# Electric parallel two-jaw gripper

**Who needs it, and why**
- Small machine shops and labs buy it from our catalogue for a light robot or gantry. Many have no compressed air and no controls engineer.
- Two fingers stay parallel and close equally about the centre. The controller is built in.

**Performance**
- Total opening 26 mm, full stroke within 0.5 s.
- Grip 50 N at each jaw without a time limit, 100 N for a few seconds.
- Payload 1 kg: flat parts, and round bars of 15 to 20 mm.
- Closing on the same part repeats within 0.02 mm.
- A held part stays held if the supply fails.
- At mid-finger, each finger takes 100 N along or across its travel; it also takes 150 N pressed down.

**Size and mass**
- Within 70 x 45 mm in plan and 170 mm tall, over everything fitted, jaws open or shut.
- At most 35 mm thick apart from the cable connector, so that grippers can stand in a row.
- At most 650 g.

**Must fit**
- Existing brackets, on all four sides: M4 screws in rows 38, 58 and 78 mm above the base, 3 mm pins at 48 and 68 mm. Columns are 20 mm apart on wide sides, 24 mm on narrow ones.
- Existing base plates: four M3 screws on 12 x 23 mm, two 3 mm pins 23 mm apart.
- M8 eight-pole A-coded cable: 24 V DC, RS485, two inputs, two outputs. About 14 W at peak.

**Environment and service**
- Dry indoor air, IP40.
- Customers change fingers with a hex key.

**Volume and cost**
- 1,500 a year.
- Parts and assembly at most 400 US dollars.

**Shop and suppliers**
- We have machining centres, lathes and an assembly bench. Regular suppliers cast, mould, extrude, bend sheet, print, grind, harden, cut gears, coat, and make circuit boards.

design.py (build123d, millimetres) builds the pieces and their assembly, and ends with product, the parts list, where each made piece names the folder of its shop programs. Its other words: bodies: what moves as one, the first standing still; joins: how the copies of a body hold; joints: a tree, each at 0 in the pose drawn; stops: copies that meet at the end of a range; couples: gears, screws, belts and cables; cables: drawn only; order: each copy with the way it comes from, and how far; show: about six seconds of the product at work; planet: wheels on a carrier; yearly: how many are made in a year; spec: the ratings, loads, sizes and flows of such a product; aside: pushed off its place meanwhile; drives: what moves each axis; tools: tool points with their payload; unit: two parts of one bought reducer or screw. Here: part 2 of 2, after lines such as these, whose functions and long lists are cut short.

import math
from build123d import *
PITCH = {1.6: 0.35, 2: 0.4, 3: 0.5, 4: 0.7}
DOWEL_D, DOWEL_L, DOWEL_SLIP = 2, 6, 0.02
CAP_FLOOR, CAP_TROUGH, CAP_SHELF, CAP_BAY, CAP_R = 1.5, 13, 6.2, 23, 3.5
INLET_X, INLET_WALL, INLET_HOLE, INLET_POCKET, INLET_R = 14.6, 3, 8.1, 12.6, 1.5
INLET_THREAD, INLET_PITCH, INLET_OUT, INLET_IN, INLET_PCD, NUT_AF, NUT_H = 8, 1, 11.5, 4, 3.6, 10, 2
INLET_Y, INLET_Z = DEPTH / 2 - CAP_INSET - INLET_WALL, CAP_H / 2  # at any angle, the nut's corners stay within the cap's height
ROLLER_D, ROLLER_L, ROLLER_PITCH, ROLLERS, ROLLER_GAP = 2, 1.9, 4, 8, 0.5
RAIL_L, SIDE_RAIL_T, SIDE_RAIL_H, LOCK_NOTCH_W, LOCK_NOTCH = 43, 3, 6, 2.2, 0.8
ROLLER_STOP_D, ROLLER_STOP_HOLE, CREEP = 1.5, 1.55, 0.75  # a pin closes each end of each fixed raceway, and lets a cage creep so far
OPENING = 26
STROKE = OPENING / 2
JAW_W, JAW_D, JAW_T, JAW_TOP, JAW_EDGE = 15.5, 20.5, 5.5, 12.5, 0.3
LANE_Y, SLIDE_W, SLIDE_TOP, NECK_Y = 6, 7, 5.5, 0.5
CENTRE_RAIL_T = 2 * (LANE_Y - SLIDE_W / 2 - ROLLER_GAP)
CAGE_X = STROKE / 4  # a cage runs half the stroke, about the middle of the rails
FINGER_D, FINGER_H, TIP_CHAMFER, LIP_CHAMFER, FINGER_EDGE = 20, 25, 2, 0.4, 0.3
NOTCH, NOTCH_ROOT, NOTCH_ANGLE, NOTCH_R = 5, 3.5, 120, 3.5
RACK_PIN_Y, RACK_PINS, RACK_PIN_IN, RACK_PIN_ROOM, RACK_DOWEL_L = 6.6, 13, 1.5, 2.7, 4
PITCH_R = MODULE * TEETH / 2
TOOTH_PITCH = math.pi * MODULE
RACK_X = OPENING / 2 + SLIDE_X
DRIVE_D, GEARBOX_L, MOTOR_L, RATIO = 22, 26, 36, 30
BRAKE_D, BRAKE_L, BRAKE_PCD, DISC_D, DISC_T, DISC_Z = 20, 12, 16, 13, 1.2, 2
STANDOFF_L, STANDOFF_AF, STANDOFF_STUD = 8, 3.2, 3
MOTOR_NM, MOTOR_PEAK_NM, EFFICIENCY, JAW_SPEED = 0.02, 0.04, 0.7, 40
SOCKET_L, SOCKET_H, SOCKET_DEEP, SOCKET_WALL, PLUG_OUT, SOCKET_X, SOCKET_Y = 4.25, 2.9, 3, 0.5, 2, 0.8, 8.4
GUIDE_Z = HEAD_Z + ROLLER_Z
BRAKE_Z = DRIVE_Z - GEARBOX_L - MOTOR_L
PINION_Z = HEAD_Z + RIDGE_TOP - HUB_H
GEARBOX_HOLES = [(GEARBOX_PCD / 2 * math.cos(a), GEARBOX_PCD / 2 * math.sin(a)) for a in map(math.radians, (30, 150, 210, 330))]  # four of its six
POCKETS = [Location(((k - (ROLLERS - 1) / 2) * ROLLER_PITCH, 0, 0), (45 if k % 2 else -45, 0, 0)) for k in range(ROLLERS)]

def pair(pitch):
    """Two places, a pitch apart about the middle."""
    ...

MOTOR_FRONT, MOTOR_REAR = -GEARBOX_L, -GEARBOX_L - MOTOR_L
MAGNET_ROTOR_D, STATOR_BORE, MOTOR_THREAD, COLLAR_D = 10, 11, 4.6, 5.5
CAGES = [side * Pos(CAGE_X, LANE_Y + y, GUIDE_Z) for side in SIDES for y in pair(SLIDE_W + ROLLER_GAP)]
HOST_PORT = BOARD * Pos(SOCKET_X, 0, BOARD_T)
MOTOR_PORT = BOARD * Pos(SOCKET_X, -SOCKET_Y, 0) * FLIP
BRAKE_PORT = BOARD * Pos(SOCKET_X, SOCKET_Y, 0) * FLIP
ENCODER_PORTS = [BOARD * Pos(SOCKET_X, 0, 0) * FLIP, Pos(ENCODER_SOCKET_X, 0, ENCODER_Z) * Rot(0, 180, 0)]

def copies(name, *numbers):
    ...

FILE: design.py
def wire(d, colour, corners):
    """A wire along straights between the corners, bent at a little over three diameters."""
    corners, radius = [Vector(c) for c in corners], 3.2 * d
    ways = [(b - a).normalized() for a, b in zip(corners, corners[1:])]
    through = [(corners[0], ways[0])]
    for corner, before, after in zip(corners[1:], ways, ways[1:]):
        half = math.radians(before.get_angle(after)) / 2
        reach, crown = radius * math.tan(half), radius / math.cos(half) - radius
        through += [(corner - before * reach, before), (corner + (after - before).normalized() * crown, (before + after).normalized()), (corner + after * reach, after)]
    through.append((corners[-1], ways[-1]))
    return {"d": d, "finish": f"{colour} plastic", "through": [["frame", [round(v, 3) for v in at], [round(v, 3) for v in way]] for at, way in through]}


def terminal(port, ways, k):
    """Where wire k leaves a plug."""
    return (port * Pos(-PLUG_OUT, k - (ways - 1) / 2, SOCKET_H / 2)).position


def hanging_lead(colour, radius, angle, z, end):
    """From the rear of the motor or brake, down in a loop, and up into its plug."""
    x, y, low = -radius * math.cos(math.radians(angle)), radius * math.sin(math.radians(angle)), CAP_SHELF + 1
    return wire(0.7, colour, [(x, y, z), (x, y, low), (end.X, end.Y, low), end])


def encoder_wire(k, colour):
    start, end, low = terminal(ENCODER_PORTS[1], 6, 5 - k), terminal(ENCODER_PORTS[0], 6, k), CAP_FLOOR + 1.7
    return wire(0.6, colour, [start, (start.X + 3, start.Y, start.Z), (start.X + 3, start.Y, low), (end.X, end.Y, low), end])


def host_wire(k, colour):
    turn, radius = math.radians(360 * k / 7), INLET_PCD / 2 * (k < 7)
    x, z, low, end = INLET_X + radius * math.cos(turn), INLET_Z + radius * math.sin(turn), CAP_FLOOR + 0.5, terminal(HOST_PORT, 8, k)
    return wire(0.7, colour, [(x, INLET_Y - INLET_IN, z), (x, end.Y, z), (x - max(0.3, 5.1 - (z - low)), end.Y, low), (end.X, end.Y, low), end])


def jaw_copies(n):
    two, four = (2 * n - 1, 2 * n), range(4 * n - 3, 4 * n + 1)
    return [f"Jaw-{n}", f"Rack-{n}", f"Finger-{n}", *copies("Plate screw", *four),
            *[copy for name in ("Rack dowel", "Rack screw", "End plate", "Finger dowel", "Finger screw") for copy in copies(name, *two)]]


def rollers_of(*cages):
    return [(n - 1) * ROLLERS + k + 1 for n in cages for k in range(ROLLERS)]


def spin_axis(n, place):
    """A roller's axis, pointing so that it turns forward as the jaw closes."""
    axis = place.z_axis.direction
    return list(axis * math.copysign(1, axis.Z) * (1 if n % 2 else -1))


def put(names, way, travel):
    return {"put": names, "from": way, "travel": travel}


def guide_steps(n, side):
    """One arm holds the jaw a third of the way into its lane. The other lays each cage in the fixed vee and slides it under the jaw's end,
    where two rollers hold it. The jaw is pushed home, the roller stops place the cages, and the inner plate goes on from the other end."""
    two, four = (2 * n - 1, 2 * n), range(4 * n - 3, 4 * n + 1)
    slide = [f"Jaw-{n}", f"Rack-{n}", f"End plate-{two[1]}", *copies("Plate screw", *four[2:]),
             *[copy for name in ("Rack dowel", "Rack screw", "Finger dowel") for copy in copies(name, *two)]]
    return [
        {"group": f"jaw {n}", "steps": [
            {"put": [f"Jaw-{n}"]},
            put(copies("Rack dowel", *two), DOWN, 10),
            put(copies("Finger dowel", *two), UP, 10),
            put([f"Rack-{n}"], DOWN, 10),
            put(copies("Rack screw", *two), DOWN, 10),
            put([f"End plate-{two[1]}"], [side, 0, 0], 10),
            put(copies("Plate screw", *four[2:]), [side, 0, 0], 10)]},
        put([f"@jaw {n}"], [side, 0, 0], 50),
        *[{"put": [f"Roller cage-{cage}", *copies("Roller", *rollers_of(cage))], "path": [[-2 * CAGE_X * side, 0, 0], [0, 3 * way, 0], [-45 * side, 0, 0]],
           "aside": {copy: [2 * STROKE * side, 0, 0] for copy in slide}} for cage, way in zip(two, (side, -side))],
        put([f"End plate-{two[0]}"], [-side, 0, 0], 25),
        put(copies("Plate screw", *four[:2]), [-side, 0, 0], 25),
    ]


def tapped(size, points, z, deep):
    return [{"male": False, "d": size, "pitch": PITCH[size], "from": [x, y, z], "to": [x, y, z + deep]} for x, y in points]


UP, DOWN = [0, 0, 1], [0, 0, -1]
MM_A_DEGREE = math.radians(PITCH_R)
PINION_TURN = STROKE / MM_A_DEGREE
BAR_D, FLANK = 20, math.radians(NOTCH_ANGLE / 2)
BAR_TURN = (STROKE + NOTCH + NOTCH_ROOT / 2 / math.tan(FLANK) - BAR_D / 2 / math.sin(FLANK)) / MM_A_DEGREE
ROWS = {1: ("right jaw", "Jaw-1", "Centre rail-1"), 2: ("right jaw", "Jaw-1", "Side rail-1"),
        3: ("left jaw", "Jaw-2", "Centre rail-1"), 4: ("left jaw", "Jaw-2", "Side rail-2")}
GEAR_MOTOR = "22 mm brushless motor 24 V 10 W, 20 mN m at 0.45 A, with planetary gearbox 30:1"
CAGE = "crossed roller cage R2 with eight graded 2 mm rollers"
BRAKE = "spring-applied holding brake 20 mm, 24 V 2 W, 40 mN m, closing in 6 ms"
BEARING = "ball bearing 687 ZZ, 7 x 14 x 5"
MID_STROKE = 5 * TOOTH_PITCH  # here the jaws leave all four head screws free
GEAR_MOTOR_COPIES = ["Gearbox case-1", "Gearbox carrier-1", "Gearbox sun-1", *copies("Gearbox bearing", 1, 2),
                     "Motor case-1", "Motor stator-1", "Motor rotor-1", *copies("Motor bearing", 1, 2)]
ALUMINIUM, CASE_STEEL, BEARING_STEEL = "aluminium 6061-T6", "case-hardening steel 16MnCr5", "bearing steel 100Cr6"
BLUE_GREY, BLACK = "#6c8092 anodised aluminium", "#3a3839 anodised aluminium"

product = {
    "name": "Slim electric parallel gripper, 26 mm stroke",
    "yearly": 1500,
    "pieces": {
        "Housing": {"folder": "housing", "material": ALUMINIUM, "finish": BLUE_GREY},
        "Base cap": {"folder": "base_cap", "material": ALUMINIUM, "finish": BLUE_GREY},
        "Guide head": {"folder": "guide_head", "material": ALUMINIUM, "finish": BLACK},
        "Finger": {"folder": "finger", "material": ALUMINIUM, "finish": BLACK},
        "Jaw": {"folder": "jaw", "material": BEARING_STEEL, "finish": "blackened steel"},
        "Rack": {"folder": "rack", "material": CASE_STEEL, "finish": "blackened steel"},
        "End plate": {"folder": "end_plate", "material": "spring steel", "finish": "blackened steel"},
        "Centre rail": {"folder": "centre_rail", "material": BEARING_STEEL, "finish": "steel"},
        "Side rail": {"folder": "side_rail", "material": BEARING_STEEL, "finish": "steel"},
        "Pinion": {"folder": "pinion", "material": CASE_STEEL, "finish": "steel"},
        "Drive flange": {"folder": "drive_flange", "material": ALUMINIUM, "finish": "aluminium"},
        "Magnet hub": {"folder": "magnet_hub", "material": "brass C360", "finish": "brass"},
        "Drive board": {"folder": "drive_board", "material": "FR4", "finish": "green plastic"},
        "Encoder board": {"folder": "encoder_board", "material": "FR4", "finish": "green plastic"},
        "Board buffer": {"folder": "board_buffer", "material": "silicone", "finish": "grey rubber"},
        "Roller cage": {"bought": CAGE, "material": "brass", "finish": "brass", "grams": 0.4},
        "Roller": {"bought": CAGE, "material": "bearing steel", "finish": "chrome", "grams": 0.05},
        "Gearbox case": {"bought": GEAR_MOTOR, "material": "steel", "finish": "steel", "grams": 30, "threads": tapped(2, GEARBOX_HOLES, 0, -MOTOR_THREAD)},
        "Gearbox carrier": {"bought": GEAR_MOTOR, "material": "steel", "finish": "steel", "grams": 14},
        "Gearbox sun": {"bought": GEAR_MOTOR, "material": "steel", "finish": "steel", "grams": 0.4},
        "Gearbox bearing": {"bought": GEAR_MOTOR, "material": "steel", "finish": "chrome", "grams": 1},
        "Motor case": {"bought": GEAR_MOTOR, "material": "steel", "finish": "blackened steel", "grams": 22,
                       "threads": tapped(2, [(x, 0) for x in pair(BRAKE_PCD)], MOTOR_REAR, MOTOR_THREAD)},
        "Motor stator": {"bought": GEAR_MOTOR, "material": "copper", "finish": "copper", "grams": 28},
        "Motor rotor": {"bought": GEAR_MOTOR, "material": "steel", "finish": "steel", "grams": 15},
        "Motor bearing": {"bought": GEAR_MOTOR, "material": "steel", "finish": "chrome", "grams": 0.5},
        "Brake coil": {"bought": BRAKE, "material": "steel", "finish": "zinc steel", "grams": 20,
                       "threads": tapped(2, [(0, y) for y in pair(BRAKE_PCD)], -BRAKE_L, MOTOR_THREAD)},
        "Brake disc": {"bought": BRAKE, "material": "steel", "finish": "brown plastic", "grams": 1},
        "Shaft bearing inner ring": {"bought": BEARING, "material": "bearing steel", "finish": "chrome", "grams": 1.2},
        "Shaft bearing outer ring": {"bought": BEARING, "material": "bearing steel", "finish": "chrome", "grams": 1.7},
        "Encoder magnet": {"bought": "diametrically magnetised disc magnet 6 x 2.5, NdFeB N35H", "material": "neodymium", "finish": "nickel", "grams": 0.5},
        "Standoff": {"bought": "hexagon standoff M2 x 8, male-female", "material": "brass", "finish": "brass", "grams": 0.5,
                     "threads": [*tapped(2, [(0, 0)], STANDOFF_L, -MOTOR_THREAD), {"male": True, "d": 2, "pitch": PITCH[2], "from": [0, 0, 0], "to": [0, 0, -STANDOFF_STUD]}]},
        "Host connector": {"bought": "M8 panel plug, rear mounting, 8 poles, 30 V 1.5 A, with a ribbon lead", "material": "brass", "finish": "nickel", "grams": 4,
                           "threads": [{"male": True, "d": INLET_THREAD, "pitch": INLET_PITCH, "from": [0, 0, 0], "to": [0, 0, INLET_OUT]}]},
        "Connector nut": {"bought": "panel nut M8 x 1, 10 across flats", "material": "brass", "finish": "nickel", "grams": 0.6,
                          "threads": [{"male": False, "d": INLET_THREAD, "pitch": INLET_PITCH, "from": [0, 0, 0], "to": [0, 0, NUT_H]}]},
        "Light pipe": {"bought": "press-fit light pipe 3 x 6, with crush ribs", "material": "PC", "finish": "clear green", "grams": 0.1},
        **{f"{name} {part}": {"bought": f"JST SH {part}, {ways} ways, 50 V 1 A", "material": "PA6", "finish": finish, "grams": 0.1}
           for name, ways in (("Host", 8), ("Motor", 3), ("Brake", 2), ("Encoder", 6)) for part, finish in (("socket", "beige plastic"), ("plug", "white plastic"))},
        **{name: {"bought": f"ISO2338 {DOWEL_D}x{DOWEL_L}"} for name in ("Body dowel", "Finger dowel", "Rail dowel", "Flange dowel")},
        "Stop pin": {"bought": f"hardened dowel pin ISO 8734, {DOWEL_D} m6 x {DOWEL_L}", "material": "bearing steel", "finish": "steel", "grams": 0.15},
        **{name: {"bought": f"hardened dowel pin, {ROLLER_STOP_D} m6 x {length:g}", "material": "bearing steel", "finish": "steel", "grams": 0.05}
           for name, length in (("Side roller stop", SIDE_RAIL_T), ("Centre roller stop", CENTRE_RAIL_T))},
        "Rack dowel": {"bought": f"ISO2338 {DOWEL_D}x{RACK_DOWEL_L}"},
        **{f"{name} screw": {"bought": size, "finish": "blackened steel"} for name, size in {
            "Head": "ISO4762 M3x8", "Flange": "ISO4762 M3x8", "Cap": "ISO4762 M3x12", "Finger": "ISO4762 M3x25",
            "Plate": "ISO4762 M2x3", "Rack": "ISO4762 M2x4", "Encoder": "ISO4762 M2x4", "Gearbox": "ISO4762 M2x6",
            "Rail": "ISO4762 M3x6", "Brake": "ISO4762 M2x16", "Lock": "ISO4026 M2x3", "Pinion": "ISO4026 M2x2", "Hub": "ISO4026 M1.6x2.5"}.items()},
    },
    "bodies": {
        "frame": ["Housing-1"],
        "pinion": ["Pinion-1", "Pinion screw-1", "Gearbox carrier-1", "Shaft bearing inner ring-1"],
        "rotor": ["Motor rotor-1", "Gearbox sun-1", "Brake disc-1", "Magnet hub-1", "Hub screw-1", "Encoder magnet-1"],
        "right jaw": jaw_copies(1),
        "left jaw": jaw_copies(2),
        **{f"cage {n}": [f"Roller cage-{n}"] for n in (1, 2, 3, 4)},
        **{f"roller {n}": [f"Roller-{n}"] for n in rollers_of(1, 2, 3, 4)},
    },
    "joins": [
        *[[copy, "Housing-1", "press"] for copy in copies("Body dowel", 1, 2, 3, 4)],
        *[[copy, "Guide head-1", "press"] for copy in (*copies("Rail dowel", 1, 2), "Flange dowel-1")],
        *[[copy, "Guide head-1", "glue"] for copy in copies("Stop pin", 1, 2)],  # retaining compound, down on a shoulder
        *[[copy, "Centre rail-1", "glue"] for copy in copies("Centre roller stop", 1, 2)],  # retaining compound, flush with the rail's faces
        *[[f"Side roller stop-{n}", f"Side rail-{(n + 1) // 2}", "glue"] for n in (1, 2, 3, 4)],
        *[[f"{name}-{n}", f"Jaw-{(n + 1) // 2}", "press"] for name in ("Rack dowel", "Finger dowel") for n in (1, 2, 3, 4)],
        ["Shaft bearing inner ring-1", "Pinion-1", "press"],
        ["Encoder magnet-1", "Magnet hub-1", "glue"],
        ["Light pipe-1", "Housing-1", "press"],
        *[[f"{name} socket-1", "Drive board-1", "solder"] for name in ("Host", "Motor", "Brake", "Encoder")],
        ["Encoder socket-2", "Encoder board-1", "solder"],
        *[[f"{name} plug-{n}", f"{name} socket-{n}", "press"] for name, n in (("Host", 1), ("Motor", 1), ("Brake", 1), ("Encoder", 1), ("Encoder", 2))],
        ["Board buffer-1", "Drive flange-1", "glue"],  # by its adhesive back
    ],
    "joints": [
        {"name": "pinion", "type": "hinge", "on": "frame", "moves": "pinion", "at": [0, 0, PINION_Z], "axis": UP, "range": [0, PINION_TURN]},
        {"name": "rotor", "type": "hinge", "on": "frame", "moves": "rotor", "at": [0, 0, BRAKE_Z + MOTOR_L / 2], "axis": UP},
        *[{"name": name, "type": "slide", "on": "frame", "moves": name, "at": [side * RACK_X, side * LANE_Y, GUIDE_Z], "axis": [-side, 0, 0], "range": [0, STROKE]}
          for name, side in (("right jaw", 1), ("left jaw", -1))],
        *[{"name": f"cage {n}", "type": "slide", "on": "frame", "moves": f"cage {n}", "at": list(place.position), "axis": [-1 if n < 3 else 1, 0, 0], "range": [0, STROKE / 2]}
          for n, place in enumerate(CAGES, 1)],
        *[{"name": f"roller {k}", "type": "hinge", "on": f"cage {n}", "moves": f"roller {k}", "at": list((place * pocket).position), "axis": spin_axis(n, place * pocket)}
          for n, place in enumerate(CAGES, 1) for k, pocket in zip(rollers_of(n), POCKETS)],
    ],
    "couples": [
        {"follows": "rotor", "drive": "pinion", "ratio": RATIO, "between": ["Gearbox sun-1", "Gearbox carrier-1"], "unit": True},
        {"follows": "right jaw", "drive": "pinion", "ratio": MM_A_DEGREE, "between": ["Rack-1", "Pinion-1"]},
        {"follows": "left jaw", "drive": "pinion", "ratio": MM_A_DEGREE, "between": ["Rack-2", "Pinion-1"]},
        *[{"follows": f"cage {n}", "drive": jaw_joint, "ratio": 0.5, "between": [f"Roller-{rollers_of(n)[0]}", jaw_copy], "friction": True, "planet": True}
          for n, (jaw_joint, jaw_copy, rail) in ROWS.items()],
        *[{"follows": f"roller {k}", "drive": f"cage {n}", "ratio": math.degrees(2 / ROLLER_D), "between": [f"Roller-{k}", rail], "friction": True, "planet": True}
          for n, (jaw_joint, jaw_copy, rail) in ROWS.items() for k in rollers_of(n)],
    ],
    "stops": [  # open, each inner plate meets its pin; shut, the jaws meet each other
        {"joint": "right jaw", "at": 0, "between": ["End plate-1", "Stop pin-1"]},
        {"joint": "left jaw", "at": 0, "between": ["End plate-3", "Stop pin-2"]},
        {"joint": "right jaw", "at": STROKE, "between": ["Jaw-1", "Jaw-2"]},
        {"joint": "left jaw", "at": STROKE, "between": ["Jaw-2", "Jaw-1"]},
    ],
    "drives": [{"joint": "pinion", "by": ["Motor stator-1", "Motor rotor-1"], "rated": MOTOR_NM * RATIO * EFFICIENCY,
                "peak": MOTOR_PEAK_NM * RATIO * EFFICIENCY, "speed": round(JAW_SPEED / MM_A_DEGREE), "brake": True}],
    "tools": [{"on": "Finger-1", "at": [OPENING / 2 + NOTCH, 0, GUIDE_Z + JAW_TOP + FINGER_H / 2], "payload_kg": 1}],
    # Rails. 24 V, 0.25 A rated and 0.6 A peak, comes from the cell through the M8 plug and the host lead to J1, the slow 1 A fuse F1,
    # the two-way clamp D2 and the reverse-polarity diode D1, behind which lie 400 uF and the clamp D6.
    # 24 V for the outputs, 0.2 A at most, comes from F1 through D7. 3.3 V, 0.08 A, comes from the step-down converter U1.
    # Motor: three-phase bridge U3, 0.9 A peak, by J2 and the motor lead. Brake: switch Q1, 0.08 A, by J3 and the brake lead.
    # Encoder: 3.3 V and SPI of the controller U2, by J4 and the encoder lead. Thermistor and lamp are on the drive board.
    # RS485 (U4, proof against 70 V), two inputs (U8, U9) and two short-circuit-proof 50 mA outputs (Q13, Q23), all four PNP, use the host lead.
    # The cell's stop button cuts the 24 V. U2 sees the inlet fall under 19 V and opens Q1, and the clamp D3 drops the brake in 6 ms.
    # The capacitors keep the rated grip (3.1 W) for 14 ms at least; then the bridge goes dead.
    # The board loses 0.5 W and runs about 12 K above the housing. Encoder and host lead are ribbons, which lie flat in the cap's trough.
    "cables": [
        *[hanging_lead(colour, (DRIVE_D + BRAKE_D) / 4, -20 - 6 * k, BRAKE_Z, terminal(MOTOR_PORT, 3, k)) for k, colour in enumerate(("yellow", "orange", "brown"))],
        *[hanging_lead(colour, BRAKE_D / 2 - 1, 30 - 7 * k, BRAKE_Z - BRAKE_L, terminal(BRAKE_PORT, 2, k)) for k, colour in enumerate(("red", "black"))],
        *[encoder_wire(k, colour) for k, colour in enumerate(("red", "black", "white", "yellow", "green", "blue"))],
        *[host_wire(k, colour) for k, colour in enumerate(("white", "brown", "green", "yellow", "grey", "pink", "blue", "red"))],
    ],
    "order": [
        {"put": ["Guide head-1"]},
        put([*copies("Stop pin", 1, 2), *copies("Rail dowel", 1, 2)], UP, 25),
        put(["Flange dowel-1"], DOWN, 10),
        {"group": "rear rail", "steps": [{"put": ["Side rail-1"]}, put(copies("Side roller stop", 1, 2), [0, 1, 0], 5)]},
        {"group": "front rail", "steps": [{"put": ["Side rail-2"]}, put(copies("Side roller stop", 3, 4), [0, -1, 0], 5)]},
        {"group": "centre rail", "steps": [{"put": ["Centre rail-1"]}, put(copies("Centre roller stop", 1, 2), [0, 1, 0], 8)]},
        {"put": ["@rear rail"], "path": [[0, -4, 0], [0, 0, 20]]},
        {"put": ["@front rail"], "path": [[0, 4, 0], [0, 0, 20]]},
        put(copies("Lock screw", *range(1, 7)), UP, 10),  # with each rail pressed to the back of its slot
        put(["@centre rail"], UP, 20),
        put(copies("Rail screw", 1, 2), DOWN, 15),
        *guide_steps(1, 1),
        *guide_steps(2, -1),
        {"group": "pinion", "steps": [{"put": ["Pinion-1"]}, put(["Shaft bearing inner ring-1", "Shaft bearing outer ring-1"], DOWN, 15)]},
        put(["@pinion"], DOWN, 20),  # in the open and free to turn, set screw's hole to the back, with both jaws against their stop pins
        {"group": "drive", "steps": [
            {"put": GEAR_MOTOR_COPIES},
            put(["Drive flange-1"], UP, 20),
            put(copies("Gearbox screw", 1, 2, 3, 4), UP, 20),
            put(["Board buffer-1"], DOWN, 5)]},
        put(["@drive"], DOWN, 20),  # no brake is on yet: the rear shaft turns the flat to meet the pinion's
        put(copies("Flange screw", 1, 2), DOWN, 15),
        put(["Pinion screw-1"], [0, 1, 0], 15),  # the mesh is then tried over the whole stroke, and the jaws are left at mid-stroke
        put(["Brake coil-1", "Brake disc-1"], DOWN, 20),
        put(copies("Brake screw", 1, 2), DOWN, 20),
        {"group": "magnet", "steps": [{"put": ["Magnet hub-1"]}, put(["Encoder magnet-1"], DOWN, 5)]},
        put(["@magnet"], DOWN, 10),
        put(["Hub screw-1"], [1, 1, 0], 10),
        put(copies("Standoff", 1, 2), DOWN, 10),
        {"group": "encoder", "steps": [{"put": ["Encoder board-1"]}, put(["Encoder socket-2"], DOWN, 5), put(["Encoder plug-2"], [1, 0, 0], 10)]},
        put(["@encoder"], DOWN, 10),
        put(copies("Encoder screw", 1, 2), DOWN, 10),
        {"group": "housing", "steps": [{"put": ["Housing-1"]}, put(copies("Body dowel", 1, 2), UP, 10), put(copies("Body dowel", 3, 4), DOWN, 10)]},
        put(["@housing"], DOWN, 100),
        {**put(copies("Head screw", 1, 2, 3, 4), UP, 35),
         "aside": {copy: [way * MID_STROKE, 0, 0] for n, way in ((1, -1), (2, 1)) for copy in jaw_copies(n) if not copy.startswith(("Finger-", "Finger screw"))}},
        {"group": "board", "steps": [
            {"put": ["Drive board-1"]},
            put(["Host socket-1"], [-1, 0, 0], 5),
            put(["Motor socket-1", "Brake socket-1", "Encoder socket-1"], [1, 0, 0], 5)]},
        put(["@board"], DOWN, 90),
        put(["Light pipe-1"], [-1, 0, 0], 15),
        put(["Motor plug-1", "Brake plug-1", "Encoder plug-1"], DOWN, 10),
        {"group": "cap", "steps": [
            {"put": ["Base cap-1"]},
            {"put": ["Host connector-1"], "path": [[0, -INLET_OUT - 0.5, 0], [0, 0, 15]]},  # as a finished and tested harness
            put(["Connector nut-1"], [0, 1, 0], 12)]},
        put(["Host plug-1"], DOWN, 10),  # with the cap swung aside on its lead
        put(["@cap"], DOWN, 15),
        put(copies("Cap screw", 1, 2, 3, 4), DOWN, 20),
        put(copies("Finger", 1, 2), UP, 10),
        put(copies("Finger screw", 1, 2, 3, 4), UP, 35),
    ],
    "show": [
        {"move": {"pinion": PINION_TURN}, "seconds": 1},
        {"move": {"pinion": 0}, "seconds": 1},
        {"move": {"pinion": 0.7 * BAR_TURN}, "seconds": 0.5},
        {"move": {"pinion": BAR_TURN}, "seconds": 0.8, "steady": True},
        {"move": {"pinion": BAR_TURN}, "seconds": 0.7},
        {"move": {"pinion": 0}, "seconds": 0.6},
        {"move": {"pinion": PINION_TURN}, "seconds": 0.8},
        {"move": {"pinion": 0}, "seconds": 0.8},
    ],
    "spec": {
        "size": [OPENING + 2 * (JAW_W + 2), None, GUIDE_Z + JAW_TOP + FINGER_H],  # open, over the heads of the plates' screws
        "grams": 550,
        "volts": 24, "watts": 14, "ip": 40,
        "work": [{"drive": "pinion", "by": "motor", "out": "right jaw", "travel": STROKE, "newtons": 50, "rated": 1000 * MOTOR_NM * RATIO * EFFICIENCY}],
        "loads": [{"on": "Finger-1", "newtons": 100, "way": [1, 0, 0], "at": [OPENING / 2 + NOTCH, 0, GUIDE_Z + JAW_TOP + FINGER_H / 2]},
                  {"on": "Finger-1", "newtons": 100, "way": [0, 1, 0], "at": [OPENING / 2 + NOTCH, 0, GUIDE_Z + JAW_TOP + FINGER_H / 2]},
                  {"on": "Finger-2", "newtons": 150, "way": DOWN}],
        "mates": [["Housing-1", "M4"], ["Base cap-1", "M3"]],
    },
}
